Hand-over from the visit to the toy brand

They want a caged mini UFO that a child flies by hand, with no transmitter. The child switches it on with one press and tosses it up. It hovers, and shies from a hand held beside or under it. They plan 200,000 a year, made by us under contract and sold under their name for ages eight and up.

What they need:
- At most 125 mm across and 50 mm tall, to suit small hands and the gift box.
- Under 40 g, so that it can hit a face or a lamp without harm.
- At least 6 minutes in the air on a charge. Their safety file for this range covers toys of 3.7 V nominal and 9 W average in flight.
- It reacts to a hand 80 mm away.
- A flat hand or a wall at its side never reaches the blades. It will bump walls at 0.5 m/s, and no blade may touch the guard when it does.
- It survives a 1 m drop on a hard floor.
- The motors stop when it is turned over, and when a blade is blocked.
- It charges within 2.5 hours from their existing 5 V USB lead. That has a 2.0 x 0.6 mm barrel plug with a 7 mm body. Children push it in with up to 20 N.
- A parent can change a propeller with a small screwdriver.
- EN 71 and EN 62115. Use is indoors, in dry rooms.

For whoever takes this on: we are an ordinary contract toy maker. We have a toolroom, presses for metal and plastic, electronics assembly, printing and painting, and packing lines. Around us are suppliers of turned parts, castings, springs, textiles, rubber, foam, extrusions, fasteners, motors, batteries and electronic components.

---

Weight decides nearly everything here, so I start with it. Four small motors come to 7.2 g, a cell for six minutes to 8 g, the electronics to about 3.3 g and the plastics with propellers to about 15 g. I specify 30 g, but that tally reaches about 34 g, so I size the lift on 34.

**Four rotors inside a barrel**

A coaxial pair would be the simplest flyer. With 7.6 mm kept for the guard on each side, the 125 mm limit allows rotors of about 110 mm. But two rotors on one axis give only climb and turn. To shy from a hand the craft must lean, which would need a third drive or tilting blades. Four fixed rotors lean by speed alone.

I put the motors at radius 29.4 mm with 36 mm propellers. Neighbouring axes are 29.4 x 1.414 = 41.6 mm apart, which leaves 5.6 mm between discs. The tips reach radius 47.4 in a craft of radius 55.

Above or below the arms? The button's centre on the hub is 23.8 mm from the two nearest rotor axes, so the discs pass 23.8 - 18 - 2.7 = 3.1 mm from its edge. With blades on top, a finger that slips off the button would be in them. So the motors hang shaft down and the propellers push. Thrust then also holds each propeller on its shaft.

Each rotor must hover with 34 / 4 = 8.5 g. I expect about 8 g at 30,000 rpm for 0.35 mN m, so 8.5 g takes 0.37 mN m against the 0.4 that a 6 x 15 mm coreless motor gives continuously. At 38,000 rpm the thrust is 8 x (38/30)² = 13 g for about 0.6 mN m, within the 0.9 peak. Four lift 52 g, 1.5 times the weight. The motor's own bearings take the 0.13 N of thrust, and there is no gearbox. Brushless motors would last longer, but each needs a three-phase driver; a brushed one needs a single MOSFET and a diode.

The 300 mAh cell holds 0.3 x 3.7 = 1.11 Wh. At 9 W that is 7.4 minutes. Hovering at 1.9 A takes 7 W.

The guard wants to be a barrel: about 83 mm open at the top, 106 mm inside at the middle and 81 mm inside at the floor. Moulded in one piece, it would trap its core. I split it at z = 20.4 mm, measured from the floor. Above is a guard ring with four lobes; below is a lattice cage, held by four 1.4 x 7 screws. Taking off the cage also gives access to the propellers. Both are polypropylene, which bends in a fall where a stiffer plastic could crack.

For the bump, I estimate that the nearest rib gives 0.26 mm per newton and stands 2.7 mm off the blades. Then 0.5 m/s x √(3,850 N/m x 0.034 kg) = 5.7 N, which moves the rib 1.5 mm, plus 0.2 mm of play. Two webs in each lobe carry that force from the screw boss to the tab at the arm.

**Two shells, and a ring that shrinks differently**

The hub, arms and motor pods are two ABS shells, parted at z = 29.6 through the axes of four ports. At 200,000 a year the shells, guard ring, cage, propellers and sensor tubes are injection moulded, and I shape each one for a straight pull without slides. The walls are 1.0 mm above and 0.9 mm below. The upper shell's gate sits on an arm's end, close to a tab of the ring, so it is trimmed flush after moulding. Each motor is pressed between four crush ribs at 5.84 mm and backed by a cap of the upper shell. Eight loops at the ports and eight hooks at the pods latch the shells, and four 1.4 x 5 screws clamp them with the board between.

The ring's tongues lie in the arm ends on 1.5 mm pegs, 72.4 mm apart. Polypropylene and ABS shrink differently; a scatter of 0.4 % over 72.4 mm is 0.3 mm, or 0.15 at each tongue. Round holes of 1.6 mm would leave only 0.05 each way, and many rings would bind. I make slots 2.1 mm long and 1.6 wide, lying along the arms: 0.30 mm free each way along, 0.05 across. The four pairs of flanks still centre the ring.

**Seeing a hand**

I use infrared. A receiver beside each emitter would be the obvious layout, but three emitters pulsed in turn let one receiver tell the directions apart. Two emitters sit in black tubes on opposite ports, with mouths at radius 41, and the third looks down through a black sleeve. Without these, stray light could reach the receiver directly. The receiver hangs under the hub between two rotors, its tip at z = 12.4, just below the blades. A hand 100 mm off a tube should return about 3 mW/m², and the receiver trips at about 1 from the side. The other two ports hold lamps, red and green.

Held still, the craft would miss a hand across the tubes' diagonal, where the lamps sit, and in front of the arms. So the controller has to keep it turning once a second as it hovers, a function that isn't in the model yet. With two opposite beams, one passes every side each 1 / 2 = 0.5 s.

A 32.8 mm board carries the controller, inertial sensor, barometer, motor switches with current shunts, and charger. The cell lies under it with 1.4 mm between, filled by a 2 mm foam pad. Two 0.5 mm wires per motor run inside the arm to keyed plugs. The cell's three wires rise through a notch in the board. No wire crosses a moving joint.

**The plug pushes on the board**

The charge socket opens in the hub's floor, midway between two rotors. At radius 14.45 its axis is 3.7 mm from the blade discs, so the 7 mm plug body just passes. The plug pushes the board up, 14.4 mm from the nearest screws, and one side emitter's leads are soldered at that spot. Unsupported, they would take the push. A rib of the upper shell, 0.7 mm thick, bears on the last 3.2 mm of board instead: 20 / (0.7 x 3.2) = 9 MPa. I estimate 31 MPa at the worst corner of the shell, against a yield of about 42.

**Assembly and service**

The motors go into the lower shell, then the cell with its foam, the finished board with its tubes, and the plugs, the cell's last. The guard ring drops on its pegs and the upper shell snaps down. Turned over, the craft gets its hub screws, propellers and cage. Small pips under the clockwise propellers and their arms keep the hands from being mixed up.

**The check**

- Size: met, 110 x 40 mm against 125 x 50.
- Mass: met, about 34 g by tally against 40; the 30 g specified has to be corrected to the tally.
- One press and a toss: the button and the inertial sensor are there; whether the craft steadies itself after a child's toss is to be tested.
- 6 minutes: 7.4 by sum; to be tested on an aged cell.
- 3.7 V: met. 9 W: hovering takes 7 W, but full throttle takes 4.4 A x 3.7 V = 16 W for moments, so the average is to be tested.
- Hand at 80 mm: expected below, and on every side within 0.5 s as the craft turns; both to be tested. A hand that closes in faster than 80 / 0.5 = 160 mm/s can reach the guard between two beams. To catch that one, the craft must turn faster or get more side emitters. Whether the beams find a slower one in time has to be tested.
- Flat hand or wall: met at a touch, with 7.6 mm from rim to tips. A squeeze of about 10 N would bring a rib to a blade, though the hand itself stays outside the guard. To keep rib and blade apart in a harder grip, the cage's ribs and the lobes' webs must become stiffer.
- Bump at 0.5 m/s: about 1.7 mm of the 2.7 used; to be tested.
- 1 m drop: to be tested.
- Stop when inverted or blocked: the sensor and shunts are there; to be tested.
- Charging: 300 mAh at 200 mA is 1.5 hours plus the final taper; expected within 2, to be tested.
- Plug fit: the socket suits it, but only 0.2 mm remains between its body and the blade discs; to be tested with a plug that leans. Its 20 N push: to be tested at the shell's corner.
- Propeller change: four screws, then a pull that I put at up to 35 N when new; to be tested.
- EN 71 and EN 62115: to be tested. The guard is open above and below, so a poking finger can reach a blade. Light, soft blades and the stop only lessen the harm, so the box and the leaflet carry a warning to keep fingers, hair and eyes away from the turning blades. Whether that is enough with so open a guard is part of the test; if not, the guard ring and the cage need narrower openings.

One more weak spot is mine: the motor brushes wear. How many flights they last has to be found on a test stand before release.

design.py (build123d, millimetres) builds the pieces and their assembly, and ends with product, the parts list, where each made piece names the folder of its shop programs. Its other words: bodies: what moves as one, the first standing still; joins: how the copies of a body hold; joints: a tree, each at 0 in the pose drawn; cables: drawn only; order: each copy with the way it comes from, and how far; show: about six seconds of the product at work; yearly: how many are made in a year; spec: the ratings, loads, sizes and flows of such a product; drives: what moves each axis; balances: it walks, flies, swims or balances. Part 1 of 2:

FILE: design.py
"""Hand-controlled caged UFO quadcopter: four coreless motors under a two-shell hub, a lobed guard ring and a lattice cage."""
from functools import cache
from itertools import permutations
from math import atan2, cos, degrees, hypot, pi, radians, sin, sqrt, tan

from build123d import *


DIAMETER, HEIGHT = 110, 40
WALL, TOP_WALL, RING_WALL = 0.9, 1, 0.8  # lower shell, upper shell, guard ring
ARMS = (0, 90, 180, 270)
PORTS = (45, 135, 225, 315)
TUBE_ANGLE = 135  # the tubes, the button, the cell and the board lie along this diagonal
MOTOR_R = 29.4
SEAM_Z = 29.6
PLAY = 0.15  # at latches, the motors' ends, the lamps' flanges and the button: more than the mouldings' 0.1

# Upper shell
HUB_R, ARM_W, ARM_END, ARM_ROOT_R = 17.9, 6, 38, 2.5
ARM_TOP, CROWN_Z, CROWN_R, SKIRT_DRAFT = 33, 35, 16.9, 7
DISC_R, DISC_GROOVE_W, DISC_GROOVE_DEEP = 14.5, 0.6, 0.25
CAP_R, CAP_TOP_R, CAP_TOP = 4.25, 3.8, 34.3
HOOD_TIP, HOOD_W = 23.6, 4.2  # the pointed hood over the motor's leads
CAP_WINDOW_W, CAP_WINDOW_R, CAP_SILL_Z = 3.4, 2.7, 32.8
STRAP_L, STRAP_OUT, STRAP_CORNER_R, STRAP_DRAFT = 4.8, 5.1, 1.4, 0.7  # the band under each cap window stands out further so that it fills
CHANNEL_W = 2.8  # the wires' way between the arm's thickened walls
CHEVRON_TIPS, CHEVRON_W, CHEVRON_SLOT, CHEVRON_SWEEP = (19.8, 21.9), 3.4, 0.8, 1
STUD_X, STUD_L, STUD_W, STUD_TOP, STUD_PLAY = 33.9, 0.8, 2.6, 32.8, 0.2
BUTTON_X, BUTTON_R, BUTTON_NECK, BUTTON_ROOT, BUTTON_SLOT = 9.2, 2.7, 2.4, 4.4, 0.5
RIDGE_R, RIDGE_W, RIDGE_H, RIDGE_GAP, BAR_X, BAR_L, BAR_W = 1.8, 0.5, 0.15, 2.4, 6.7, 3, 0.9  # the open ring and the bar that stand on the button
HINGE_T, HINGE_L, PUSHER_X, PUSHER_D = 0.75, 3.4, 10.8, 1.4  # the tongue's neck is thinned from below and strains under 1 %
KEY_AT, KEY_Z = (-14.5, -5.5), 26.9  # a peg that passes the board only with the button over its switch
BACKSTOP_X, BACKSTOP_L, BACKSTOP_T = 13.2, 3.8, 0.7  # a rib between the emitter's leads bears on the board over the charge socket and takes the plug's push

# Ports and their latches
PORT_START, PORT_END, PORT_HALF_W, PORT_CROWN, PORT_R, PORT_BORE = 16, 23.5, 4.2, 3.7, 3.35, 4.7
FLANGE_X, COLLAR_L, COLLAR_BORE, FLANGE_BORE, BELLY_R = 20.4, 0.9, 3.3, 4, 3.7
LOOP_L, LOOP_WINDOW, WINDOW_Y, LOOP_IN = 3, 1.5, 3, 3.4
LOOP_SILL, LOOP_BOTTOM = 28.3, 27.5
LOOP_SLIT, LOOP_ROOT_Y = 0.5, 2.2  # a slit behind each loop lets it bend from the port's crown, 4 above its sill, with 2 % strain
BARB_L, BARB_CATCH = 1.3, 0.3

# Lower shell
SEAM_STEP, BAND_Z, STUB_END = 0.1, 28.1, 37.6
CUP_Z, CUP_R, CUP_DRAFT, CUP_EDGE_R = 18.8, 17.4, 1, 1.2
POD_Z, POD_R, POD_NOSE_R, POD_NOSE_H = 17.3, 4.1, 3.4, 1
POD_WINDOW_W, POD_WINDOW_Z, POD_DRAFT = 2.7, 23, 0.9
POD_BORE, BORE_DRAFT, POD_FLOOR_T, POD_FLOOR_D, BUSH_HOLE = 6.06, 0.8, 0.8, 5.9, 2.4
SEAT_D, SEAT_L, CRUSH_RIB_W = 5.84, 7, 0.35  # the crests of four crush ribs grip each can, 0.16 tight
HOOK_W, HOOK_IN, HOOK_OUT, HOOK_CATCH, HOOK_TOP, HOOK_GAP = 2.4, 3.2, 3.95, 0.3, 33.9, 0.05  # two tapered hooks on each pod, 3.35 long to the catch, latch in its cap's windows with 2 % strain
EAR_X, EAR_L, EAR_W = 33.6, 1, 7.8
PEG_X, PEG_D, PEG_H, PEG_PLAY = 36.2, 1.5, 2.2, 0.1  # a pointed peg on each arm's end locates the guard ring
VENT_D, VENTS = 1.2, ((4, 12.5), (3.7, 14.6))  # behind the fences, so that no pin reaches the pouch
PIP_D, PIP_H, ARM_PIP_R, BLADE_PIP_R = 1, 0.3, 22, 5  # pips under the clockwise propellers and their arms tell the hands apart

# Screws, cell, board and what stands on it, along the tubes' diagonal
PILOT_D, CLEAR_D, HEAD_BORE, PILOT_DEEP = 1.1, 1.6, 3, 5.55
SCREW_D, HUB_SCREW_L, CAGE_SCREW_L, HEAD_D, HEAD_H = 1.4, 5, 7, 2.7, 1.16
SCREW_X, SCREW_Y, SCREW_SEAT_Z, BOSS_D, WELL_D = 8, 12.9, 27.1, 3, 4.6
CELL_L, CELL_W, CELL_H, CELL_X, CELL_PLAY = 27, 20.5, 7.5, -1.4, 0.2  # a 752025 pack at its largest, with protection circuit and tape
SHELF_L, SHELF_H, SHELF_FOLD = 3.5, 4, (2.2, 3.4)
FOAM_L, FOAM_W, FOAM_T, FOAM_CORNER_R = 18, 16, 2, 2  # squeezed to 1.4, which leaves the pouch room to swell by a tenth
FENCE_T, FENCE_X, RIB_Y, PAD_W = 1.1, 2.7, 5.5, 4.4
BOARD_R, BOARD_T, BOARD_Z = 16.4, 0.8, 28.6
NOTCH_W, PIN_D, PIN_AT = 1.8, 1.4, (14.5, -RIB_Y)
SWITCH_L, SWITCH_W, SWITCH_H, PLUNGER_D, PLUNGER_TOP, SWITCH_TRAVEL = 4.2, 2.8, 1.4, 1.8, 1.9, 0.2
# Each of these three lies midway between two rotors, so that the beam, the dome and a plug of 7 mm pass the blades.
FLOOR_EYE_AT, RECEIVER_AT, JACK_AT = (0, -13), (0, 13), (14.45, 0)
SLEEVE_D, SLEEVE_BORE, SLEEVE_L = 5, 4, 12
SPACER_L, STALK_L, SPACER_HOLE = 1, 11, 0.6  # black spacers shut the emitters' backs; a long one hangs the receiver under the cup, in sight of both side beams
JACK_D, JACK_BORE, JACK_PIN, JACK_DEEP, JACK_PITCH = 3.6, 2.1, 0.55, 7, 6  # takes a 2.0 x 0.6 barrel plug
LENS_D, LENS_L, FLANGE_D, FLANGE_T, LEAD, LEAD_PITCH = 3, 4.2, 3.8, 1, 0.4, 2.54  # T-1 package
LEAD_HOLE, FINE_HOLE, LEAD_PROUD, LAP_PAD_R, LAP_L = 0.8, 0.7, 0.5, 14.9, 1.6
SOCKET_L, SOCKET_WALL, SOCKET_FLOOR = 4.3, 0.6, 0.2
MOTOR_SOCKET_AT, MOTOR_SOCKET_W, MOTOR_SOCKET_H, MOTOR_PLUG_PITCH = (6, 8.6), 4.2, 1.4, 1.2  # JST ACH, two ways
CELL_SOCKET_AT, CELL_SOCKET_W, CELL_SOCKET_H, CELL_PLUG_PITCH = (-7.4, 2.1), 6.5, 1.85, 1.5  # JST AUH, three ways
CELL_NOTCH_AT, CELL_NOTCH_W = (-14.2, 4.1), 3.4
MOTOR_WIRE, CELL_WIRE = 0.5, 0.9

# Tubes
TUBE_D, TUBE_BORE, TUBE_END, TUBE_DRAFT = 4.6, 3.2, 41, 0.5
TUBE_HEAD_X, TUBE_HEAD_D, TUBE_HEAD_L, TUBE_PLAY = 17.5, 5.5, 2.7, 0.1  # the head lies between two collars of its port, free to turn round the emitter

# Motor and propeller
MOTOR_D, MOTOR_L, END_CAP_D, END_CAP_L, SHAFT_D, SHAFT_L = 6, 15, 5.5, 2, 0.8, 4.8  # size 0615
PROP_R, BLADES, PROP_PITCH, CONING, CAMBER = 18, 3, 20, 1.5, 0.04
PROP_Z, SPINNER_D, SPINNER_TOP, SPINNER_NOSE, PROP_BORE = 14.5, 3.2, 2.3, 2.4, 0.75  # the bore grips the motor's shaft, 0.05 tight
BLADE_ROWS = [(1, 2), (3, 3.2), (6, 5), (9, 6.3), (12, 6.9), (14.5, 6.6), (16.3, 5.3), (17.4, 3.4), (PROP_R, 1.4)]  # radius, chord
BLADE_T = 0.85  # thick enough to fill
AIRFOIL = [(1, 0), (0.9, 0.6), (0.65, 0.92), (0.3, 1), (-0.15, 1), (-0.6, 0.88), (-1, 0.5)]  # place on the chord, share of the thickness
ROOT_EASE = 5  # flattens the blade toward the spinner
PROP_ANGLES = (16, 51, 106, 44)

# Guard ring
DOME_CENTRE, DOME_R, DOME_DRAFT = (31.5, 21.7), 22.2, 3
OPENING_R, LIP_Z, FUNNEL_ANGLE, FUNNEL_TOP_R = 41.4, 36.7, 35, 43
TAB_W, TAB_T, TAB_END, TAB_ROOT_R, TONGUE_W = 5.6, 1.2, 38.4, 1.5, 3.2  # the tabs stand clear of the arms' ends, also on a ring that has shrunk most
PEG_SLOT_L, PEG_LEAD_IN = 2.1, 0.3  # each tongue's slot lies along its arm: the flanks centre the ring on the pegs, the length takes up its shrinkage
LOBE_Z, ARCH_Z, ARCH_SHOULDER, ARCH_FOOT, SHOULDER_R, FOOT_R = 20.4, 35.6, 15.8, 32.2, 18, 4
HOLE_D, HOLE_PITCH, HOLE_ROWS = 2.6, 4.5, ((44.5, 5), (33, 3))  # rows: latitude on the dome, count
DIMPLE_LATITUDE, DIMPLE_DEEP = 21.5, 0.25  # the ninth hole is closed by the boss behind it
LOBE_RIB_Y, LOBE_RIB_R, SPIGOT_D, SPIGOT_H, CORED_TO_Z = 4, 51.8, 2.7, 0.6, 26
WEB_Y, WEB_T, WEB_KNEE_R = 2.3, 0.6, 50.3  # two webs, 0.9 at the root, run between the holes from each boss to its tab: the rim bears about 10 N before a rib meets a blade
WEB_EDGE = [(43.5, 34), (47, 32), (50.6, 23)]  # radius and height of their lower edge

# Cage; rib paths as (radius, angle from a post, height)
RIM_W, RIM_T, POST_R, POST_D, POST_Z = 1.6, 1, 51.9, 4.4, 17  # the posts end above the blades, and a screw's head is the step under each
BASE_RING_R, BASE_RING_W, BASE_RING_T = 41.2, 1.2, 1.2
MAIN_RIB_D, RIB_D = 1.5, 1.1
FORK_REACH, CROSS_REACH, WEB_PROUD = 2.6, 1.7, 0.08  # webs in the ribs' forks and crossings
MAIN_RIB = [(49.2, 45, 7.8), (50.8, 24.5, 11.1), (51.9, 15, 15.9), (52.1, 1.8, 19.4)]
WIDE_CROSS, NARROW_CROSS = (46.5, 11.3, 4.8), (45, 34.5, 3.3)
LATTICE = [
    (RIB_D, [(BASE_RING_R, 1.4, BASE_RING_T / 2), WIDE_CROSS, (48.7, 19.5, 8.7), (50.7, 24.9, 10.8)]),
    (RIB_D - 0.1, [(BASE_RING_R, 21, BASE_RING_T / 2), WIDE_CROSS, (50.7, 1.8, 17.7)]),
    (RIB_D - 0.1, [(BASE_RING_R, 24, BASE_RING_T / 2), NARROW_CROSS, (49.2, 43.8, 7.8)]),
    (RIB_D, [(BASE_RING_R, 43.6, BASE_RING_T / 2), NARROW_CROSS, (50.6, 26.6, 10.4)]),
]

FLOOR_Z, BOARD_TOP = CUP_Z + WALL, BOARD_Z + BOARD_T
MOTOR_Z = POD_Z + POD_FLOOR_T
DIAGONAL = Rot(0, 0, TUBE_ANGLE)
SCREW_SPOTS = [(a * SCREW_X, b * SCREW_Y) for a in (1, -1) for b in (1, -1)]
CORNERS = [(-1, -1), (1, -1), (1, 1), (-1, 1)]  # where the right, far, left and near arm lie about the tubes' diagonal
EMITTER_X, LOOP_X = TUBE_HEAD_X + SPACER_L, PORT_END - LOOP_L / 2
SHOULDER_X = TUBE_HEAD_X + TUBE_HEAD_L + TUBE_PLAY
TONGUE_T = ARM_TOP - TOP_WALL - SEAM_Z
UP = (Align.CENTER, Align.CENTER, Align.MIN)
DOWN = (Align.CENTER, Align.CENTER, Align.MAX)
OUT = (Align.MIN, Align.CENTER, Align.MIN)


def polar(r, angle, z):
    return Vector(r * cos(radians(angle)), r * sin(radians(angle)), z)


def turned(angles):
    return Locations(*[Rot(0, 0, a) for a in angles])


def level(z, angle=0):
    return Plane(origin=(0, 0, z), x_dir=polar(1, angle, 0), z_dir=(0, 0, 1))


def across(r, angle, z=0):
    """An upright plane that faces outward at this radius."""
    return Plane(origin=polar(r, angle, z), x_dir=polar(1, angle + 90, 0), z_dir=polar(1, angle, 0))


def star(inset, reach):
    """The hub with its four arms, in plan."""
    with BuildSketch() as plan:
        Circle(HUB_R - inset)
        Rectangle(2 * reach, ARM_W - 2 * inset)
        Rectangle(ARM_W - 2 * inset, 2 * reach)
        fillet([v for v in plan.vertices() if hypot(v.X, v.Y) < HUB_R + 1], ARM_ROOT_R + inset)
    return plan.sketch


def hood(inset):
    """The pointed hood on the hub side of a pod cap, in plan."""
    half, tip = HOOD_W / 2 - inset, HOOD_TIP + inset
    with BuildSketch() as plan:
        Polygon((tip, 0), (tip + half * 0.6, -half), (MOTOR_R, -half), (MOTOR_R, half), (tip + half * 0.6, half), align=None)
    return plan.sketch


@cache
def crown(drop, r=CROWN_R, base=SEAM_Z):
    """The hub's domed top, lowered by drop, as a solid down to base."""
    rise = CROWN_Z - ARM_TOP
    sphere = (CROWN_R**2 + rise**2) / (2 * rise)
    with BuildPart() as part:
        with BuildSketch(Plane.XZ):
            with Locations((0, CROWN_Z - sphere)):
                Circle(sphere - drop)
            with Locations((0, base)):
                Rectangle(r, HEIGHT, align=Align.MIN, mode=Mode.INTERSECT)
        revolve()
    return part.part


@cache
def port_bores():
    """A lamp's port has a collar behind the flange and a seat round it; a tube's port has a collar at each end of the tube's head."""
    lamp = [(PORT_START - 1, PORT_BORE), (FLANGE_X - PLAY - COLLAR_L, COLLAR_BORE), (FLANGE_X - PLAY, FLANGE_BORE), (FLANGE_X + FLANGE_T, PORT_BORE), (PORT_END + 2, 0)]
    tube = [(PORT_START - 1, COLLAR_BORE), (TUBE_HEAD_X - TUBE_PLAY, TUBE_HEAD_D + TUBE_PLAY), (SHOULDER_X, PORT_BORE), (PORT_END + 2, 0)]
    with BuildPart() as part:
        for angle, steps in zip(PORTS, (lamp, tube) * 2):
            with BuildSketch(level(SEAM_Z, angle)):
                Polygon((steps[0][0], 0), (steps[-1][0], 0), *[(x, d / 2) for (x0, d), (x1, _) in zip(steps, steps[1:]) for x in (x0, x1)][::-1], align=None)
            revolve(axis=Axis((0, 0, SEAM_Z), polar(1, angle, 0)))
    return part.part


@cache
def upper_room():
    """The hollow of the upper shell: hub, the relief under the button's neck, wire channels, caps with the pockets for the pods' hooks, and ports."""
    with BuildPart() as relief:
        with BuildSketch(level(ARM_TOP, TUBE_ANGLE)), Locations((BUTTON_ROOT - BUTTON_SLOT + HINGE_L / 2, 0)):
            RectangleRounded(HINGE_L, BUTTON_NECK + 4 * BUTTON_SLOT, BUTTON_SLOT)
        extrude(amount=CROWN_Z - ARM_TOP)
        add(crown(HINGE_T), mode=Mode.INTERSECT)
    with BuildPart() as bead:  # keeps the wall even under the disc's groove
        with Locations((0, 0, SEAM_Z)):
            Cylinder(DISC_R + DISC_GROOVE_W + 0.1, HEIGHT, align=UP)
            Cylinder(DISC_R - DISC_GROOVE_W - 0.1, HEIGHT, align=UP, mode=Mode.SUBTRACT)
        add(crown(TOP_WALL + DISC_GROOVE_DEEP), mode=Mode.SUBTRACT)
    with BuildPart() as part:
        extrude(level(SEAM_Z) * star(TOP_WALL, ARM_END + 2), ARM_TOP - TOP_WALL - SEAM_Z, taper=SKIRT_DRAFT)
        with BuildSketch(level(SEAM_Z)):
            with turned(ARMS), Locations(*[((HUB_R - TOP_WALL + MOTOR_R) / 2, way * (CHANNEL_W + ARM_W) / 2) for way in (1, -1)]):
                Rectangle(MOTOR_R - HUB_R + TOP_WALL, ARM_W)
        extrude(amount=ARM_TOP - SEAM_Z, taper=-SKIRT_DRAFT, mode=Mode.SUBTRACT)
        add(crown(TOP_WALL, CROWN_R - 0.6))
        add(bead.part, mode=Mode.SUBTRACT)
        add(relief.part)
        with Locations((0, 0, SEAM_Z)), PolarLocations(MOTOR_R, 4):
            Cone(MOTOR_D / 2 + 0.2, END_CAP_D / 2 + 0.15, MOTOR_Z + MOTOR_L + PLAY - SEAM_Z, align=UP)
        with BuildSketch(level(CAP_SILL_Z)), PolarLocations(MOTOR_R, 4):
            Rectangle(HOOK_W + 2 * PLAY, 2 * (HOOK_OUT + HOOK_GAP))
        extrude(amount=SEAM_Z - CAP_SILL_Z, taper=-0.6)
        for angle in ARMS:
            extrude(level(ARM_TOP - TOP_WALL, angle) * hood(TOP_WALL), CAP_TOP - ARM_TOP, taper=5)
        add(port_bores())
        with BuildSketch(*[across(SHOULDER_X, a, SEAM_Z) for a in PORTS]):  # the oval mouths, whose thin sides spring with the loops
            Ellipse(LOOP_IN, PORT_BORE / 2 + 0.02)
        extrude(amount=LOOP_L + 1)
        split(bisect_by=level(SEAM_Z))
    return part.part


def pilot(depth):
    """A cored pilot hole for a tapping screw, from z = 0 upward, with its lead-in."""
    with BuildPart() as part:
        Cylinder(PILOT_D / 2, depth, align=UP)
        Cone(PILOT_D / 2 + 0.2, PILOT_D / 2, 0.3, align=UP)
    return part.part


@cache
def upper_openings():
    """Windows of the pod caps and the latch loops."""
    with BuildPart() as part:
        with BuildSketch(level(CAP_SILL_Z)), PolarLocations(MOTOR_R, 4):
            Rectangle(CAP_WINDOW_W, 2 * STRAP_OUT + 1)
            Circle(CAP_WINDOW_R, mode=Mode.SUBTRACT)
        extrude(amount=4)
        with PolarLocations(LOOP_X, 4, PORTS[0]), turned((90, 270)), Locations((WINDOW_Y, 0, LOOP_SILL)):
            Box(2, LOOP_WINDOW, 5, align=OUT)
    return part.part


def make_upper_shell():
    pusher_z = BOARD_TOP + PLUNGER_TOP + PLAY
    with BuildPart() as posts:  # screw bosses, the pin that presses the switch, the key peg and the charge socket's backstop
        with Locations(DIAGONAL * Pos(0, 0, BOARD_TOP)), Locations(*SCREW_SPOTS):
            Cone(BOSS_D / 2, BOSS_D / 2 + 0.1, CROWN_Z - BOARD_TOP, align=UP)
        with Locations(DIAGONAL * Pos(PUSHER_X, 0, pusher_z)):
            Cone(PUSHER_D / 2, PUSHER_D / 2 + 0.1, CROWN_Z - pusher_z, align=UP)
        with Locations(DIAGONAL * Pos(*KEY_AT, KEY_Z)):
            Cone(PIN_D / 2 - 0.15, PIN_D / 2, CROWN_Z - KEY_Z, align=UP)
        with BuildSketch(level(BOARD_TOP, TUBE_ANGLE)), Locations((BACKSTOP_X, JACK_AT[1])):
            Rectangle(BACKSTOP_L, BACKSTOP_T, align=(Align.MIN, Align.CENTER))
        extrude(amount=CROWN_Z - BOARD_TOP, taper=-1)
        add(crown(TOP_WALL / 2, HUB_R, KEY_Z), mode=Mode.INTERSECT)
    with BuildPart() as ridges:
        with BuildSketch(level(ARM_TOP, TUBE_ANGLE)):
            with Locations((BUTTON_X, 0)):
                Circle(RIDGE_R + RIDGE_W / 2)
                Circle(RIDGE_R - RIDGE_W / 2, mode=Mode.SUBTRACT)
                Rectangle(BUTTON_R, RIDGE_GAP, align=(Align.MAX, Align.CENTER), mode=Mode.SUBTRACT)
            with Locations((BAR_X, 0)):
                SlotOverall(BAR_L, BAR_W)
        extrude(amount=HEIGHT - ARM_TOP)
        add(crown(-RIDGE_H), mode=Mode.INTERSECT)
        add(crown(RIDGE_H), mode=Mode.SUBTRACT)
    with BuildPart() as loop:
        with BuildSketch(Plane.XZ):
            Polygon((LOOP_IN + 0.2, LOOP_BOTTOM), (PORT_HALF_W, LOOP_BOTTOM), (PORT_HALF_W, SEAM_Z), (LOOP_IN, SEAM_Z), (LOOP_IN, LOOP_BOTTOM + 0.35), align=None)
        extrude(amount=LOOP_L / 2, both=True)
    with BuildPart() as disc_groove:
        with Locations((0, 0, SEAM_Z)):
            Cylinder(DISC_R + DISC_GROOVE_W / 2, HEIGHT, align=UP)
            Cylinder(DISC_R - DISC_GROOVE_W / 2, HEIGHT, align=UP, mode=Mode.SUBTRACT)
        add(crown(DISC_GROOVE_DEEP), mode=Mode.SUBTRACT)
    with BuildPart() as cap:
        with Locations((MOTOR_R, 0, SEAM_Z)):
            Cone(CAP_R, CAP_TOP_R, CAP_TOP - SEAM_Z, align=UP)
        fillet(cap.faces().sort_by(Axis.Z)[-1].edges(), 0.3)
        with BuildSketch(level(SEAM_Z)), Locations((MOTOR_R, 0)):
            RectangleRounded(STRAP_L, 2 * STRAP_OUT, STRAP_CORNER_R)
        extrude(amount=CAP_SILL_Z - SEAM_Z, taper=STRAP_DRAFT)
        extrude(level(ARM_TOP - 0.5) * hood(0), CAP_TOP - ARM_TOP + 0.5, taper=12)
    with BuildPart() as shell:
        extrude(level(SEAM_Z) * star(0, ARM_END + 2), ARM_TOP - SEAM_Z, taper=SKIRT_DRAFT)
        fillet(shell.faces().sort_by(Axis.Z)[-1].edges(), 0.5)
        with BuildSketch(level(SEAM_Z)):
            Rectangle(2 * ARM_END, 2 * ARM_END)
        extrude(amount=CROWN_Z - SEAM_Z, taper=1, mode=Mode.INTERSECT)
        add(crown(0))
        with turned(ARMS):
            add(cap.part)
        # Port tops and their latch loops
        with BuildSketch(*[across(PORT_END, a, SEAM_Z) for a in PORTS]):
            Ellipse(PORT_HALF_W, PORT_CROWN)
        extrude(amount=PORT_START - PORT_END)
        split(bisect_by=level(SEAM_Z))
        add(upper_room(), mode=Mode.SUBTRACT)
        with PolarLocations(LOOP_X, 4, PORTS[0]), turned((90, 270)):
            add(loop.part)
        with PolarLocations(PORT_END - LOOP_L - LOOP_SLIT / 2, 4, PORTS[0]), turned((90, 270)), Locations((LOOP_ROOT_Y, 0, SEAM_Z)):
            Box(PORT_HALF_W, LOOP_SLIT, PORT_CROWN, align=OUT, mode=Mode.SUBTRACT)
        add(posts.part)
        add(ridges.part)
        add(upper_openings(), mode=Mode.SUBTRACT)
        add(disc_groove.part, mode=Mode.SUBTRACT)
        with Locations(DIAGONAL * Pos(0, 0, BOARD_TOP)), Locations(*SCREW_SPOTS):
            add(pilot(SCREW_SEAT_Z + PILOT_DEEP - BOARD_TOP), mode=Mode.SUBTRACT)
        # Chevrons, and the slots that take the guard ring's studs
        with BuildSketch(level(ARM_TOP - TOP_WALL - 0.1)):
            with turned(ARMS):
                with Locations(*[(x, 0) for x in CHEVRON_TIPS]):
                    wing = [(CHEVRON_SWEEP, -CHEVRON_W / 2), (CHEVRON_SWEEP + CHEVRON_SLOT, -CHEVRON_W / 2)]
                    Polygon((0, 0), *wing, (CHEVRON_SLOT, 0), *[(x, -y) for x, y in wing[::-1]], align=None)
                with Locations((STUD_X, 0)):
                    Rectangle(STUD_L + 2 * STUD_PLAY, STUD_W + 2 * STUD_PLAY)
        extrude(amount=3, mode=Mode.SUBTRACT)
        # The keyhole slot that frees the button's tongue
        with BuildSketch(level(ARM_TOP - TOP_WALL, TUBE_ANGLE)):
            for grow, mode in ((BUTTON_SLOT, Mode.ADD), (0, Mode.SUBTRACT)):
                with Locations((BUTTON_X, 0)):
                    Circle(BUTTON_R + grow, mode=mode)
                    Rectangle(BUTTON_X - BUTTON_ROOT, BUTTON_NECK + 2 * grow, align=(Align.MAX, Align.CENTER), mode=mode)
            with Locations(*[(BUTTON_ROOT + BUTTON_SLOT / 2, way * (BUTTON_NECK + BUTTON_SLOT) / 2) for way in (1, -1)]):
                SlotOverall(2 * BUTTON_SLOT, BUTTON_SLOT)
        extrude(amount=4, mode=Mode.SUBTRACT)
    return shell.part


@cache
def lower_room():
    """The hollow of the lower shell: cup, wire channels, motor bores and port bores."""
    with BuildPart() as crush_rib:  # its sloping top leads the can in
        with BuildSketch(Plane.XZ):
            Polygon((SEAT_D / 2, MOTOR_Z), (POD_NOSE_R, MOTOR_Z), (POD_NOSE_R, MOTOR_Z + SEAT_L + 2), (SEAT_D / 2, MOTOR_Z + SEAT_L), align=None)
        extrude(amount=1, both=True)
        with BuildSketch(level(MOTOR_Z)):
            apex = (SEAT_D - CRUSH_RIB_W) / 2
            Polygon((apex, 0), (apex + 2, -2), (apex + 2, 2), align=None)
        extrude(amount=SEAT_L + 2, taper=0.8, mode=Mode.INTERSECT)
    with BuildPart() as pod_bore:
        with BuildSketch(Plane.XZ):
            r = POD_BORE / 2
            mouth = r + (SEAM_Z - MOTOR_Z) * tan(radians(BORE_DRAFT))
            Polygon((0, MOTOR_Z), (r, MOTOR_Z), (mouth, SEAM_Z - 0.4), (mouth + 0.2, SEAM_Z), (0, SEAM_Z), align=None)
        revolve()
        with turned(PORTS):
            add(crush_rib.part, mode=Mode.SUBTRACT)
    with BuildPart() as part:
        with Locations((0, 0, FLOOR_Z)):
            Cone(CUP_R - WALL, CUP_R - WALL + (SEAM_Z - FLOOR_Z) * tan(radians(CUP_DRAFT)), SEAM_Z - FLOOR_Z, align=UP)
        chamfer(part.faces().sort_by(Axis.Z)[0].edges(), CUP_EDGE_R - WALL)
        extrude(level(BAND_Z + WALL) * star(WALL + SEAM_STEP, MOTOR_R), SEAM_Z - BAND_Z - WALL)
        with PolarLocations(MOTOR_R, 4):
            add(pod_bore.part)
        add(port_bores())
        split(bisect_by=level(SEAM_Z), keep=Keep.BOTTOM)
    return part.part


@cache
def lower_openings():
    """Four windows at the foot of each pod."""
    with BuildPart() as part:
        with BuildSketch(level(POD_Z - 1)):
            with PolarLocations(MOTOR_R, 4), turned((0, 90)):
                Rectangle(2 * POD_R + 2, POD_WINDOW_W)
        extrude(amount=POD_WINDOW_Z - POD_Z + 1, taper=POD_DRAFT)
        with PolarLocations(MOTOR_R, 4), Locations((0, 0, POD_WINDOW_Z + 1)):
            Cylinder(POD_FLOOR_D / 2, POD_WINDOW_Z, align=DOWN, mode=Mode.SUBTRACT)
    return part.part


def head_well(depth):
    """The well for a screw's head below z = 0, and its clearance hole above."""
    with BuildPart() as part:
        Cone(HEAD_BORE / 2 + depth * tan(radians(0.6)), HEAD_BORE / 2, depth, align=DOWN)
        Cylinder(CLEAR_D / 2, 2, align=UP)
    return part.part


def make_lower_shell():
    with BuildPart() as cup:
        with Locations((0, 0, CUP_Z)):
            Cone(CUP_R, CUP_R + (SEAM_Z - CUP_Z) * tan(radians(CUP_DRAFT)), SEAM_Z - CUP_Z, align=UP)
        fillet(cup.faces().sort_by(Axis.Z)[0].edges(), CUP_EDGE_R)
    with BuildPart() as pod:
        with BuildSketch(Plane.XZ):
            foot = POD_R - (SEAM_Z - POD_Z - POD_NOSE_H) * tan(radians(POD_DRAFT))
            Polygon((0, POD_Z), (POD_NOSE_R, POD_Z), (foot, POD_Z + POD_NOSE_H), (POD_R, SEAM_Z), (0, SEAM_Z), align=None)
        revolve()
        with BuildSketch(Plane.YZ):  # a flat under each hook lets the mould reach it
            low = HOOK_OUT - (SEAM_Z - POD_Z) * tan(radians(POD_DRAFT))
            Polygon((-low, POD_Z), (low, POD_Z), (HOOK_OUT, SEAM_Z), (-HOOK_OUT, SEAM_Z), align=None)
        extrude(amount=POD_R + 1, both=True, mode=Mode.INTERSECT)
    with BuildPart() as hook:
        with BuildSketch(Plane.XZ):
            tip, heel = HOOK_OUT + HOOK_GAP + HOOK_CATCH, CAP_SILL_Z + PLAY
            Polygon((HOOK_IN, SEAM_Z - 0.6), (HOOK_OUT - 0.1, SEAM_Z - 0.6), (HOOK_OUT, SEAM_Z), (HOOK_OUT + 0.04, heel), (tip, heel), (tip, heel + 0.25), (HOOK_OUT, HOOK_TOP), (HOOK_IN + 0.15, HOOK_TOP), align=None)
        extrude(amount=HOOK_W / 2, both=True)
        with BuildSketch(level(SEAM_Z - 0.6)):
            Rectangle(4 * POD_R, HOOK_W)
        extrude(amount=HOOK_TOP - SEAM_Z + 1, taper=1, mode=Mode.INTERSECT)
    with BuildPart() as barb:
        with BuildSketch(Plane.XZ):
            root, tip, heel = PORT_BORE / 2 + 0.3, LOOP_IN + BARB_CATCH, LOOP_SILL + PLAY
            Polygon((root, heel), (tip, heel), (tip, heel + 0.3), (PORT_R - 0.05, SEAM_Z), (root, SEAM_Z), align=None)
        extrude(amount=BARB_L / 2, both=True)
    with BuildPart() as fittings:  # screw wells, the cell's bay, and the pin that clocks the board
        foot = FLOOR_Z - WALL / 2
        with Locations((0, 0, foot)), Locations(*SCREW_SPOTS):
            Cone(WELL_D / 2 + 0.1, WELL_D / 2, BOARD_Z - foot, align=UP)
        with BuildSketch(level(foot)):
            with Locations(*[(CELL_X + CELL_L / 2 + CELL_PLAY, way * RIB_Y) for way in (1, -1)]):  # flat pads take the pouch's end
                Rectangle(FENCE_T, PAD_W, align=(Align.MIN, Align.CENTER))
                Rectangle(5, FENCE_T, align=(Align.MIN, Align.CENTER))
            with Locations((CELL_X - CELL_L / 2 - CELL_PLAY, 0)):
                Rectangle(3, FENCE_T, align=(Align.MAX, Align.CENTER))
        extrude(amount=BOARD_Z - foot, taper=0.6)
        with BuildSketch(level(foot)):
            with GridLocations(FENCE_X + SCREW_X - BOSS_D / 2, CELL_W + 2 * CELL_PLAY + FENCE_T, 2, 2):
                Rectangle(SCREW_X - BOSS_D / 2 - FENCE_X, FENCE_T)
        extrude(amount=CELL_H + WALL / 2, taper=0.6)
        with Locations((*PIN_AT, foot)):
            Cone(PIN_D / 2 + 0.1, PIN_D / 2, BOARD_TOP - foot, align=UP)
        with Locations((*PIN_AT, BOARD_TOP)):
            Cone(PIN_D / 2, PIN_D / 2 - 0.3, 0.5, align=UP)
        with Locations((0, 0, CUP_Z)):
            Cylinder(CUP_R - WALL / 2, HEIGHT, align=UP, mode=Mode.INTERSECT)
    with BuildPart() as shell:
        extrude(level(SEAM_Z) * star(SEAM_STEP, STUB_END), BAND_Z - SEAM_Z)
        chamfer(shell.faces().sort_by(Axis.Z)[0].edges(), 0.3)
        add(cup.part)
        with PolarLocations(MOTOR_R, 4):
            add(pod.part)
        with PolarLocations(EAR_X, 4), Locations((0, 0, BAND_Z)):
            Box(EAR_L, EAR_W, SEAM_Z - BAND_Z, align=UP)
        # Port bottoms and their barbs
        with BuildSketch(*[across(PORT_END, a, SEAM_Z) for a in PORTS]):
            Circle(PORT_R)
        extrude(amount=PORT_START - PORT_END)
        with BuildSketch(*[across(PORT_START, a, SEAM_Z) for a in PORTS[1::2]]):  # a belly round each tube's head
            Circle(BELLY_R)
        extrude(amount=SHOULDER_X + TUBE_PLAY - PORT_START)
        split(bisect_by=level(SEAM_Z), keep=Keep.BOTTOM)
        with PolarLocations(LOOP_X, 4, PORTS[0]), turned((90, 270)):
            add(barb.part)
        add(lower_room(), mode=Mode.SUBTRACT)
        with PolarLocations(MOTOR_R, 4), turned((90, 270)):
            add(hook.part)
        with Locations(DIAGONAL):
            add(fittings.part)
        with PolarLocations(PEG_X, 4), Locations((0, 0, SEAM_Z + PEG_H - 0.8)):
            Cylinder(PEG_D / 2, PEG_H - 0.8, align=DOWN)
            Cone(PEG_D / 2, PEG_D / 2 - 0.4, 0.8, align=UP)
        with PolarLocations(ARM_PIP_R, 2, ARMS[1]), Locations((0, 0, BAND_Z)):
            Cone(PIP_D / 2 - 0.1, PIP_D / 2, PIP_H, align=DOWN)
        add(lower_openings(), mode=Mode.SUBTRACT)
        with PolarLocations(MOTOR_R, 4), Locations((0, 0, POD_Z)):
            Cylinder(BUSH_HOLE / 2, MOTOR_Z - POD_Z, align=UP, mode=Mode.SUBTRACT)
        # The floor: screw wells, vents, and holes for the floor emitter, the receiver and the charge socket
        with Locations(DIAGONAL * Pos(0, 0, SCREW_SEAT_Z)), Locations(*SCREW_SPOTS):
            add(head_well(SCREW_SEAT_Z - CUP_Z), mode=Mode.SUBTRACT)
        with BuildSketch(level(CUP_Z, TUBE_ANGLE)):
            for x, y in VENTS:
                with GridLocations(2 * x, 2 * y, 2, 2):
                    Circle(VENT_D / 2)
            for spot, d in ((FLOOR_EYE_AT, SLEEVE_D), (RECEIVER_AT, FLANGE_D), (JACK_AT, JACK_D)):
                with Locations(spot):
                    Circle(d / 2 + 0.1)
        extrude(amount=WALL, mode=Mode.SUBTRACT)
    return shell.part


def on_dome(latitude, inset=0):
    """Radius and height of a point on the guard ring's outer face, or inset under it."""
    return DOME_CENTRE[0] + (DOME_R - inset) * cos(radians(latitude)), DOME_CENTRE[1] + (DOME_R - inset) * sin(radians(latitude))


def funnel_r(z):
    return FUNNEL_TOP_R - (HEIGHT - z) * tan(radians(FUNNEL_ANGLE))


def funnel_z(r):
    return HEIGHT - (FUNNEL_TOP_R - r) / tan(radians(FUNNEL_ANGLE))


@cache
def dome(inset):
    """All that lies under the guard ring's outer face and funnel, or under a face inset from them."""
    r, z = on_dome(DOME_DRAFT, inset)
    foot = (r + (z - LOBE_Z) * tan(radians(DOME_DRAFT)), LOBE_Z)
    ridge = HEIGHT - inset * TAB_T / RING_WALL
    top = (DOME_CENTRE[0] + sqrt((DOME_R - inset) ** 2 - (ridge - DOME_CENTRE[1]) ** 2), ridge)
    shift = (HEIGHT - ridge) / cos(radians(FUNNEL_ANGLE))
    with BuildPart() as part:
        with BuildSketch(across(0, -PORTS[0])):
            with BuildLine():
                Polyline(top, (funnel_r(ridge) + shift, ridge), (TAB_END + shift, funnel_z(TAB_END)), (TAB_END + shift / 2 - 0.2, LOBE_Z), foot, (r, z))
                ThreePointArc((r, z), on_dome(30, inset), top)
            make_face()
        revolve()
    return part.part


def hole_planes(rows):
    """A plane on the outer face for each hole of each lobe, facing outward, its y up the slope."""
    planes = []
    for latitude, count in rows:
        r, z = on_dome(latitude)
        for angle in [a + degrees((k - (count - 1) / 2) * HOLE_PITCH / r) for a in ARMS for k in range(count)]:
            planes.append(Plane(origin=polar(r, angle, z), x_dir=polar(1, angle + 90, 0), z_dir=polar(cos(radians(latitude)), angle, sin(radians(latitude)))))
    return planes


def opening(r):
    """The guard ring's opening with its four tabs, in plan."""
    with BuildSketch() as plan:
        Circle(r)
        Rectangle(DIAMETER, TAB_W, mode=Mode.SUBTRACT)
        Rectangle(TAB_W, DIAMETER, mode=Mode.SUBTRACT)
        fillet([v for v in plan.vertices() if hypot(v.X, v.Y) > TAB_END], TAB_ROOT_R)
    return plan.sketch


def make_guard_ring():
    with BuildPart() as stiffeners:  # a screw boss and two ribs inside each lobe
        with BuildSketch(level(LOBE_Z)):
            with turned(ARMS):
                with Locations((POST_R + BOSS_D / 2, 0)):
                    SlotOverall(2 * BOSS_D, BOSS_D)
                with Locations((LOBE_RIB_R, LOBE_RIB_Y), (LOBE_RIB_R, -LOBE_RIB_Y)):
                    Rectangle(3, RING_WALL, align=(Align.MIN, Align.CENTER))
        extrude(amount=ARCH_Z - LOBE_Z, taper=-0.6)
        add(dome(RING_WALL / 2), mode=Mode.INTERSECT)
    with BuildPart() as web_pair:  # they carry a knock on the lobe into its tab
        with BuildSketch(level(LOBE_Z)):
            half = [(POST_R, 0), (WEB_KNEE_R, WEB_Y - WEB_T / 2), (TAB_END, WEB_Y - WEB_T / 2), (TAB_END, WEB_Y + WEB_T / 2), (WEB_KNEE_R + WEB_T / 2, WEB_Y + WEB_T / 2), (POST_R + WEB_T, WEB_T / 2)]
            Polygon(*half[::-1], *[(x, -y) for x, y in half[1:]], align=None)
        extrude(amount=HEIGHT - LOBE_Z, taper=-0.6)
        with BuildSketch(Plane.XZ):
            Polygon((TAB_END, SEAM_Z), (TAB_END + TAB_T, SEAM_Z), *WEB_EDGE, (DIAMETER / 2, WEB_EDGE[-1][1]), (DIAMETER / 2, HEIGHT), (TAB_END, HEIGHT), align=None)
        extrude(amount=TAB_W, both=True, mode=Mode.INTERSECT)
        add(dome(RING_WALL / 2), mode=Mode.INTERSECT)
    with BuildPart() as tongue:  # it lies on the arm's end round the peg, and its stud stands in the upper shell's slot
        with Locations((STUD_X - STUD_L / 2, 0, SEAM_Z)):
            Box(TAB_END + RING_WALL / 2 - STUD_X + STUD_L / 2, TONGUE_W, TONGUE_T, align=OUT)
            Box(STUD_L, STUD_W, STUD_TOP - SEAM_Z, align=OUT)
        chamfer(tongue.faces().sort_by(Axis.Z)[-1].edges(), 0.25)
        with BuildSketch(level(SEAM_Z)), Locations((PEG_X, 0)):
            SlotOverall(PEG_SLOT_L, PEG_D + PEG_PLAY)
        extrude(amount=TONGUE_T, mode=Mode.SUBTRACT)
        chamfer(tongue.faces().sort_by(Axis.Z)[0].inner_wires()[0].edges(), PEG_LEAD_IN)
    with BuildPart() as ring:
        add(dome(0))
        fillet(ring.faces().sort_by(Axis.Z)[-1].edges(), 0.8)
        add(dome(RING_WALL), mode=Mode.SUBTRACT)
        Cylinder(OPENING_R, SEAM_Z, align=UP, mode=Mode.SUBTRACT)
        for r, top in ((OPENING_R + 3, LIP_Z), (OPENING_R + 0.1, HEIGHT)):
            extrude(level(SEAM_Z - 1) * opening(r), top - SEAM_Z + 1, taper=1, mode=Mode.SUBTRACT)
        # Four arches leave four lobes
        with BuildSketch(across(0, PORTS[0]), across(0, PORTS[1])) as arch:
            half = [(DIAMETER / 2, LOBE_Z - 1), (DIAMETER / 2, LOBE_Z), (ARCH_FOOT, LOBE_Z), (ARCH_SHOULDER, ARCH_Z)]
            Polygon(*half, *[(-x, z) for x, z in half[::-1]], align=None)
            fillet(arch.vertices().group_by(Axis.Y)[-1], SHOULDER_R)
            fillet([v for v in arch.vertices() if abs(abs(v.X) - ARCH_FOOT) < 0.01], FOOT_R)
        extrude(amount=DIAMETER / 2, both=True, mode=Mode.SUBTRACT)
        add(stiffeners.part)
        with turned(ARMS):
            add(tongue.part)
            add(web_pair.part)
        with PolarLocations(POST_R, 4), Locations((0, 0, LOBE_Z - SPIGOT_H)):
            Cone(SPIGOT_D / 2 - 0.15, SPIGOT_D / 2, SPIGOT_H, align=UP)
            add(pilot(CORED_TO_Z - LOBE_Z + SPIGOT_H), mode=Mode.SUBTRACT)
        with Locations(*hole_planes(HOLE_ROWS)):
            Cylinder(HOLE_D / 2, 2 * RING_WALL + 0.3, mode=Mode.SUBTRACT)
        with Locations(*hole_planes([(DIMPLE_LATITUDE, 1)])), Locations((0, 0, -DIMPLE_DEEP)):
            Cone(HOLE_D / 2 - 0.1, HOLE_D / 2 + 0.1, 2 * DIMPLE_DEEP, align=UP, mode=Mode.SUBTRACT)
    return ring.part


@cache
def rib_paths():
    """Diameter and centre line of each rib between two posts."""
    with BuildLine() as main:
        sides = [[polar(r, start + way * a, z) for r, a, z in MAIN_RIB] for start, way in ((0, 1), (90, -1))]
        sag = ThreePointArc(sides[0][1], sides[0][0], sides[1][1])
        for points, tangent in zip(sides, (-(sag % 0), sag % 1)):
            for ends in zip(points[1:], points[2:]):
                tangent = TangentArc(*ends, tangent=tangent) % 1
    paths = [(MAIN_RIB_D, main.wire())]
    for d, points in LATTICE:
        for start, way in ((0, 1), (90, -1)):
            with BuildLine() as line:
                spots = [polar(r, start + way * a, z) for r, a, z in points]
                arc = ThreePointArc(*spots[:3])
                if spots[3:]:
                    TangentArc(*spots[2:], tangent=arc % 1)
            paths.append((d, line.wire()))
    return paths


def shadow(rib, spot, reach, way):
    """All that lies straight above (1) or below (-1) a rib's centre line near a spot."""
    d, path = rib
    here = path.param_at_point(path.closest_points(spot)[0])
    start, end = (path @ min(1, here + k * reach / path.length) - (0, 0, way * WEB_PROUD) for k in (-1, 1))
    side = (end - start).cross(Axis.Z.direction).normalized() * (d / 2 + WEB_PROUD)
    return Solid.extrude(Face(Wire.make_polygon([start - side, end - side, end + side, start + side])), (0, 0, way * 2 * reach))


@cache
def webs():
    """Where one rib overhangs another, a web fills the gap so that the mould can open."""
    main, *ribs = rib_paths()
    forks = [(rib, main, rib[1] @ (1 - FORK_REACH / 2 / rib[1].length), FORK_REACH) for rib in ribs if main[1].distance_to(rib[1] @ 1) < MAIN_RIB_D / 2]
    crossings = [(one, other, one[1].closest_points(other[1])[0], CROSS_REACH) for one, other in permutations(ribs, 2) if one[1].distance_to(other[1]) < 0.01]
    return [(shadow(lower, spot, reach, 1) & shadow(upper, spot, reach, -1)).solid() for lower, upper, spot, reach in forks + crossings]

def make_cage():
    rim_z = LOBE_Z - RIM_T
    with BuildPart() as quarter:
        for d, path in rib_paths():
            way = path % 0
            with BuildSketch(Plane(origin=path @ 0, x_dir=way.cross(Axis.Z.direction).cross(way), z_dir=way)):
                Circle(d / 2)
            sweep(path=path)
        add(webs())
    with BuildPart() as cage:
        with BuildSketch(level(rim_z)):
            Circle(DIAMETER / 2)
            Circle(DIAMETER / 2 - RIM_W, mode=Mode.SUBTRACT)
        extrude(amount=RIM_T)
        with PolarLocations(POST_R, 4), Locations((0, 0, POST_Z)):
            Cone(POST_D / 2, POST_D / 2 + 0.1, LOBE_Z - POST_Z, align=UP)
        with BuildSketch():
            Circle(BASE_RING_R + BASE_RING_W / 2)
            Circle(BASE_RING_R - BASE_RING_W / 2, mode=Mode.SUBTRACT)
        extrude(amount=BASE_RING_T)
        with turned(ARMS):
            add(quarter.part)
        with PolarLocations(POST_R, 4):  # screw holes and sockets for the lobes' spigots
            with Locations((0, 0, POST_Z)):
                Cone(CLEAR_D / 2, CLEAR_D / 2 + 0.05, LOBE_Z - POST_Z, align=UP, mode=Mode.SUBTRACT)
                Cone(CLEAR_D / 2 + 0.2, CLEAR_D / 2, 0.2, align=UP, mode=Mode.SUBTRACT)
            with Locations((0, 0, LOBE_Z - SPIGOT_H)):
                Cone(SPIGOT_D / 2 - 0.05, SPIGOT_D / 2 + 0.1, SPIGOT_H, align=UP, mode=Mode.SUBTRACT)
    return cage.part


def blade_plane(r):
    """The plane of a blade's section at radius r: x along the chord, y toward the suction side. It lifts when it turns anticlockwise."""
    angle = atan2(PROP_PITCH, 2 * pi * hypot(r, ROOT_EASE))
    return Plane(origin=(r, 0, r * tan(radians(CONING))), x_dir=(0, cos(angle), sin(angle)), z_dir=(1, 0, 0))


@cache
def make_propeller_ccw():
    with BuildPart() as blade:
        for r, chord in BLADE_ROWS:
            thick = min(BLADE_T, chord / 2.5)
            with BuildSketch(blade_plane(r)):
                with BuildLine():
                    sides = [[Vector(u * chord / 2, side * share * thick / 2 + CAMBER * chord * (1 - u * u)) for u, share in AIRFOIL] for side in (1, -1)]
                    for points in sides:
                        add(Edge.make_spline(points, parameters=list(range(len(points)))))
                    Line(sides[0][-1], sides[1][-1])
                make_face()
        loft()
    with BuildPart() as part:
        with BuildSketch(across(0, -30)):
            with BuildLine():
                r, waist = SPINNER_D / 2, -SPINNER_NOSE + 1.3
                Polyline((0.7, -SPINNER_NOSE), (0, -SPINNER_NOSE), (0, SPINNER_TOP), (r - 0.2, SPINNER_TOP), (r, SPINNER_TOP - 1), (r, waist))
                TangentArc((r, waist), (0.7, -SPINNER_NOSE), tangent=(0, -1))
            make_face()
        revolve()
        with PolarLocations(0, BLADES):
            add(blade.part)
        with Locations((0, 0, SPINNER_TOP)):  # the bore ends where the shaft does
            Cylinder(PROP_BORE / 2, PROP_Z + SPINNER_TOP - MOTOR_Z + SHAFT_L, align=DOWN, mode=Mode.SUBTRACT)
            Cone(PROP_BORE / 2, PROP_BORE / 2 + 0.3, 0.3, align=DOWN, mode=Mode.SUBTRACT)
    return part.part


def make_propeller_cw():
    with BuildPart() as part:
        add(mirror(make_propeller_ccw(), Plane.XZ, mode=Mode.PRIVATE))
        with PolarLocations(BLADE_PIP_R, BLADES), Locations((0, 0, 0.15)):
            Cone(PIP_D / 2 - 0.15, PIP_D / 2, BLADE_T / 2 + PIP_H, align=DOWN)
    return part.part


def make_sensor_tube():
    """Its head takes the emitter's flange and spacer, so that light leaves by the mouth only."""
    with BuildPart() as part:
        with BuildSketch(Plane.XZ):
            length, seat, socket_r = TUBE_END - TUBE_HEAD_X, SPACER_L + FLANGE_T, (FLANGE_D + TUBE_PLAY) / 2
            lean = (length - seat) * tan(radians(TUBE_DRAFT))
            Polygon((socket_r + 0.2, 0), (TUBE_HEAD_D / 2, 0), (TUBE_HEAD_D / 2, TUBE_HEAD_L), (TUBE_D / 2, TUBE_HEAD_L), (TUBE_D / 2 - lean, length),
                    (TUBE_BORE / 2 - lean, length), (TUBE_BORE / 2, seat), (socket_r, seat), (socket_r, 0.3), align=None)
        revolve()
    return part.part


def make_floor_sleeve():
    with BuildPart() as part:
        with BuildSketch():
            Circle(SLEEVE_D / 2)
            Circle(SLEEVE_BORE / 2, mode=Mode.SUBTRACT)
        extrude(amount=SLEEVE_L)
    return part.part


def make_foam_pad():
    with BuildPart() as part:
        with BuildSketch():
            RectangleRounded(FOAM_L, FOAM_W, FOAM_CORNER_R)
        extrude(amount=FOAM_T)
    return part.part


def lead_spots(at, count):
    """Where the leads of an upright part meet the board."""
    return [(at[0] + LEAD_PITCH * (k / (count - 1) - 0.5), at[1]) for k in range(count)]


def jack_spots(at):
    return [(at[0], at[1] + way * JACK_PITCH / 2) for way in (1, -1)]


def board_outline():
    """A disc that the cup centres, notched for the screws, the pin, the key peg and the cell's lead."""
    with BuildSketch() as plan:
        Circle(BOARD_R)
        for (x, y), width in [*((spot, NOTCH_W) for spot in [*SCREW_SPOTS, KEY_AT]), (PIN_AT, PIN_D + 0.2)]:
            SlotCenterPoint((x * 1.1, y * 1.1), (x, y), width, mode=Mode.SUBTRACT)
        with Locations((CELL_NOTCH_AT[0] - CELL_NOTCH_W / 4, CELL_NOTCH_AT[1])):
            RectangleRounded(1.3 * CELL_NOTCH_W, CELL_NOTCH_W, 1, mode=Mode.SUBTRACT)
    return plan.sketch


def make_control_board():
    with BuildPart() as part:
        extrude(board_outline(), BOARD_T, dir=(0, 0, 1))
        for spots, d in ((lead_spots(FLOOR_EYE_AT, 2) + jack_spots(JACK_AT), LEAD_HOLE), (lead_spots(RECEIVER_AT, 3), FINE_HOLE)):
            with Locations(*spots):
                Cylinder(d / 2, BOARD_T, align=UP, mode=Mode.SUBTRACT)
    return part.part


def make_motor():
    """Can, end cap, magnet and two sleeve bearings; the front face is z = 0."""
    r, bore = MOTOR_D / 2, SHAFT_D / 2 + 0.02
    with BuildPart() as part:
        with BuildSketch(Plane.XZ):
            shoulder = MOTOR_L - END_CAP_L
            Polygon((bore, -0.5), (1, -0.5), (1, 0), (r - 0.4, 0), (r, 0.4), (r, shoulder), (END_CAP_D / 2, shoulder), (END_CAP_D / 2, MOTOR_L), (0, MOTOR_L), (0, shoulder + 0.8),
                    (1, shoulder + 0.8), (1, shoulder - 0.3), (r - 0.3, shoulder - 0.3), (r - 0.3, 0.8), (r - 1, 0.8), (r - 1, shoulder - 2), (bore, shoulder - 2), align=None)
        revolve()
    return part.part


def make_motor_rotor():
    """Shaft, commutator and the self-supporting winding."""
    r, shoulder = MOTOR_D / 2, MOTOR_L - END_CAP_L
    with BuildPart() as part:
        with BuildSketch(Plane.XZ):
            Polygon((0, -SHAFT_L), (SHAFT_D / 2 - 0.1, -SHAFT_L), (SHAFT_D / 2, 0.1 - SHAFT_L), (SHAFT_D / 2, shoulder - 1.9), (0.9, shoulder - 1.9), (0.9, shoulder - 1.5), (r - 0.85, shoulder - 1.5), (r - 0.85, 1.5),
                    (r - 0.45, 1.5), (r - 0.45, shoulder - 0.7), (0.6, shoulder - 0.7), (0.6, shoulder + 0.7), (0, shoulder + 0.7), align=None)
        revolve()
    return part.part


def domed_package(lead_length, leads=2):
    """A 3 mm lamp, emitter or receiver: flange on z = 0, leads below."""
    with BuildPart() as part:
        with Locations((0, 0, FLANGE_T)):
            Cylinder(LENS_D / 2, LENS_L, align=UP)
        fillet(part.edges().sort_by(Axis.Z)[-1], LENS_D / 2 - 0.1)
        Cylinder(FLANGE_D / 2, FLANGE_T, align=UP)
        with Locations(*lead_spots((0, 0), leads)):
            Box(LEAD, LEAD, lead_length, align=DOWN)
    return part.part


def make_side_diode(flange_x):
    """Its leads are clipped to lie on the board's pads."""
    return domed_package(flange_x - LAP_PAD_R + LAP_L / 2)


def make_floor_emitter():
    return domed_package(SPACER_L + BOARD_T + LEAD_PROUD)


def make_receiver():
    return domed_package(STALK_L + BOARD_T + LEAD_PROUD, 3)


def make_spacer(length, leads):
    with BuildPart() as part:
        with BuildSketch():
            Circle(FLANGE_D / 2)
            with Locations(*lead_spots((0, 0), leads)):
                Circle(SPACER_HOLE / 2, mode=Mode.SUBTRACT)
        extrude(amount=length)
    return part.part


def plug_plan(width, grow=0):
    """A plug from above; its wires leave toward +x, and one clipped corner keys it."""
    back, nose, half = SOCKET_WALL * 1.5 - SOCKET_L / 2 - grow, SOCKET_L / 2 - SOCKET_WALL + grow, width / 2 - SOCKET_WALL + grow
    with BuildSketch() as plan:
        Polygon((back + SOCKET_WALL, -half), (nose, -half), (nose, half), (back, half), (back, SOCKET_WALL - half), align=None)
        Rectangle(SOCKET_L / 2, 2 * half - SOCKET_WALL, align=(Align.MIN, Align.CENTER))
    return plan.sketch


def make_socket(width, height):
    """A flat socket that takes its plug from above."""
    with BuildPart() as part:
        Box(SOCKET_L, width, height, align=UP)
        extrude(level(SOCKET_FLOOR) * plug_plan(width), height, dir=(0, 0, 1), mode=Mode.SUBTRACT)
    return part.part


def make_plug(width, height):
    with BuildPart() as part:
        extrude(level(SOCKET_FLOOR) * plug_plan(width, 0.01), height - SOCKET_FLOOR, dir=(0, 0, 1))
    return part.part


def make_charge_socket():
    high = BOARD_Z - CUP_Z
    with BuildPart() as part:
        Cylinder(JACK_D / 2, high, align=UP)
        Cylinder(JACK_BORE / 2, JACK_DEEP, align=UP, mode=Mode.SUBTRACT)
        chamfer(part.faces().sort_by(Axis.Z)[0].edges(), 0.3)
        with Locations((0, 0, JACK_DEEP)):
            Cylinder(JACK_PIN / 2, JACK_DEEP - 1, align=DOWN)
        with Locations((0, 0, high)):
            Box(LEAD, JACK_PITCH + LEAD, LEAD, align=DOWN)
            with Locations(*jack_spots((0, 0))):
                Box(LEAD, LEAD, BOARD_T + LEAD_PROUD, align=UP)
    return part.part


def make_switch():
    with BuildPart() as part:
        Box(SWITCH_W, SWITCH_L, SWITCH_H, align=UP)
        with Locations((0, 0, SWITCH_H / 2)):
            Cylinder(PLUNGER_D / 2 + 0.03, SWITCH_H, align=UP, mode=Mode.SUBTRACT)
    return part.part


def make_switch_plunger():
    with BuildPart() as part:
        with Locations((0, 0, PLUNGER_TOP)):
            Cylinder(PLUNGER_D / 2, PLUNGER_TOP - SWITCH_H / 2 - SWITCH_TRAVEL, align=DOWN)
    return part.part


def make_cell():
    """A pouch with its protection circuit and thermistor taped on the shelf at one end, where the seal's corners are folded in."""
    with BuildPart() as part:
        with BuildSketch() as plan:
            half = [(CELL_L / 2, CELL_W / 2), (SHELF_FOLD[0] - CELL_L / 2, CELL_W / 2), (-CELL_L / 2, CELL_W / 2 - SHELF_FOLD[1])]
            Polygon(*half, *[(x, -y) for x, y in half[::-1]], align=None)
            fillet(plan.vertices(), 1.5)
        extrude(amount=CELL_H)
        chamfer(part.edges().filter_by(Plane.XY), 0.6)
        with Locations((SHELF_L - CELL_L / 2, 0, SHELF_H)):
            Box(SHELF_L, CELL_W, CELL_H, align=(Align.MAX, Align.CENTER, Align.MIN), mode=Mode.SUBTRACT)
    return part.part


def make_screw(length):
    with BuildPart() as part:
        with BuildSketch(Plane.XZ):
            Polygon((0, -length), (0.15, -length), (SCREW_D / 2, 1.12 - length), (SCREW_D / 2, 0), (HEAD_D / 2, 0), (HEAD_D / 2, 0.67), (0.95, HEAD_H), (0, HEAD_H), align=None)
        revolve()
        with Locations((0, 0, HEAD_H)):
            for angle in (0, 90):
                Box(1.5, 0.35, 0.7, rotation=(0, 0, angle), align=DOWN, mode=Mode.SUBTRACT)
    return part.part


def inside(x, y, z):
    """A point given along the tubes' diagonal."""
    return list((DIAGONAL * Pos(x, y, z)).position)


def motor_lead(angle, corner, side):
    """One of a motor's two wires: from its end cap, along the arm, to its plug on the board."""
    (a, b), (x, y) = corner, MOTOR_SOCKET_AT
    along = lambda r, z: ["frame", list((Rot(0, 0, angle) * Pos(r, side * MOTOR_WIRE * 0.7, z)).position), list(polar(-1, angle, 0))]
    plug = ["frame", inside(a * (x + SOCKET_L / 2), b * y + a * side * MOTOR_PLUG_PITCH / 2, BOARD_TOP + (SOCKET_FLOOR + MOTOR_SOCKET_H) / 2), inside(-a, 0, 0)]
    return [along(MOTOR_R - END_CAP_D / 2, MOTOR_Z + MOTOR_L - END_CAP_L / 2 - 0.2), along(CHEVRON_TIPS[1] + 1, SEAM_Z + 1.8), along(CHEVRON_TIPS[0] - 1, SEAM_Z + 1.6), along(BOARD_R - 0.3, SEAM_Z + 1.5), plug]


def cell_lead(side):
    """One of the cell's three wires: from the shelf, up through the notch in the board's edge, and over to its plug."""
    x, y, bend = CELL_NOTCH_AT[0] - 0.3, CELL_NOTCH_AT[1] + 0.25 + side * CELL_WIRE, 3.3 * CELL_WIRE
    mouth, way = CELL_SOCKET_AT[0] - SOCKET_L / 2, CELL_SOCKET_AT[1] + side * CELL_PLUG_PITCH
    z, heading = BOARD_TOP + (SOCKET_FLOOR + CELL_SOCKET_H) / 2, Vector(mouth - x, 1.3 * (way - y)).normalized()
    return [["frame", inside(x, y, FLOOR_Z + SHELF_H), [0, 0, 1]], ["frame", inside(x, y, z - bend), [0, 0, 1]],
            ["frame", inside(x + bend * heading.X, y + bend * heading.Y, z), inside(*heading)], ["frame", inside(mouth, way, z), inside(1, 0, 0)]]


if __name__ == "__main__":
    motor, motor_rotor, hub_screw, cage_screw = make_motor(), make_motor_rotor(), make_screw(HUB_SCREW_L), make_screw(CAGE_SCREW_L)
    side_emitter, lamp, spacer = make_side_diode(EMITTER_X), make_side_diode(FLANGE_X), make_spacer(SPACER_L, 2)
    motor_socket, motor_plug = make_socket(MOTOR_SOCKET_W, MOTOR_SOCKET_H), make_plug(MOTOR_SOCKET_W, MOTOR_SOCKET_H)
    propeller_ccw, propeller_cw, sensor_tube = make_propeller_ccw(), make_propeller_cw(), make_sensor_tube()
    pods = [Pos(polar(MOTOR_R, a, MOTOR_Z)) for a in ARMS]
    hubs = [Pos(polar(MOTOR_R, a, PROP_Z)) * Rot(0, 0, turn) for a, turn in zip(ARMS, PROP_ANGLES)]
    in_port = lambda angle, r: across(r, angle, SEAM_Z).location
    downward = lambda spot, z: DIAGONAL * Pos(*spot, z) * Rot(0, 180, 0)
    on_board = DIAGONAL * Pos(PUSHER_X, 0, BOARD_TOP)
    motor_seats = [DIAGONAL * Pos(a * MOTOR_SOCKET_AT[0], b * MOTOR_SOCKET_AT[1], BOARD_TOP) * Rot(0, 0, 90 - 90 * a) for a, b in CORNERS]
    cell_seat = DIAGONAL * Pos(*CELL_SOCKET_AT, BOARD_TOP) * Rot(0, 0, 180)
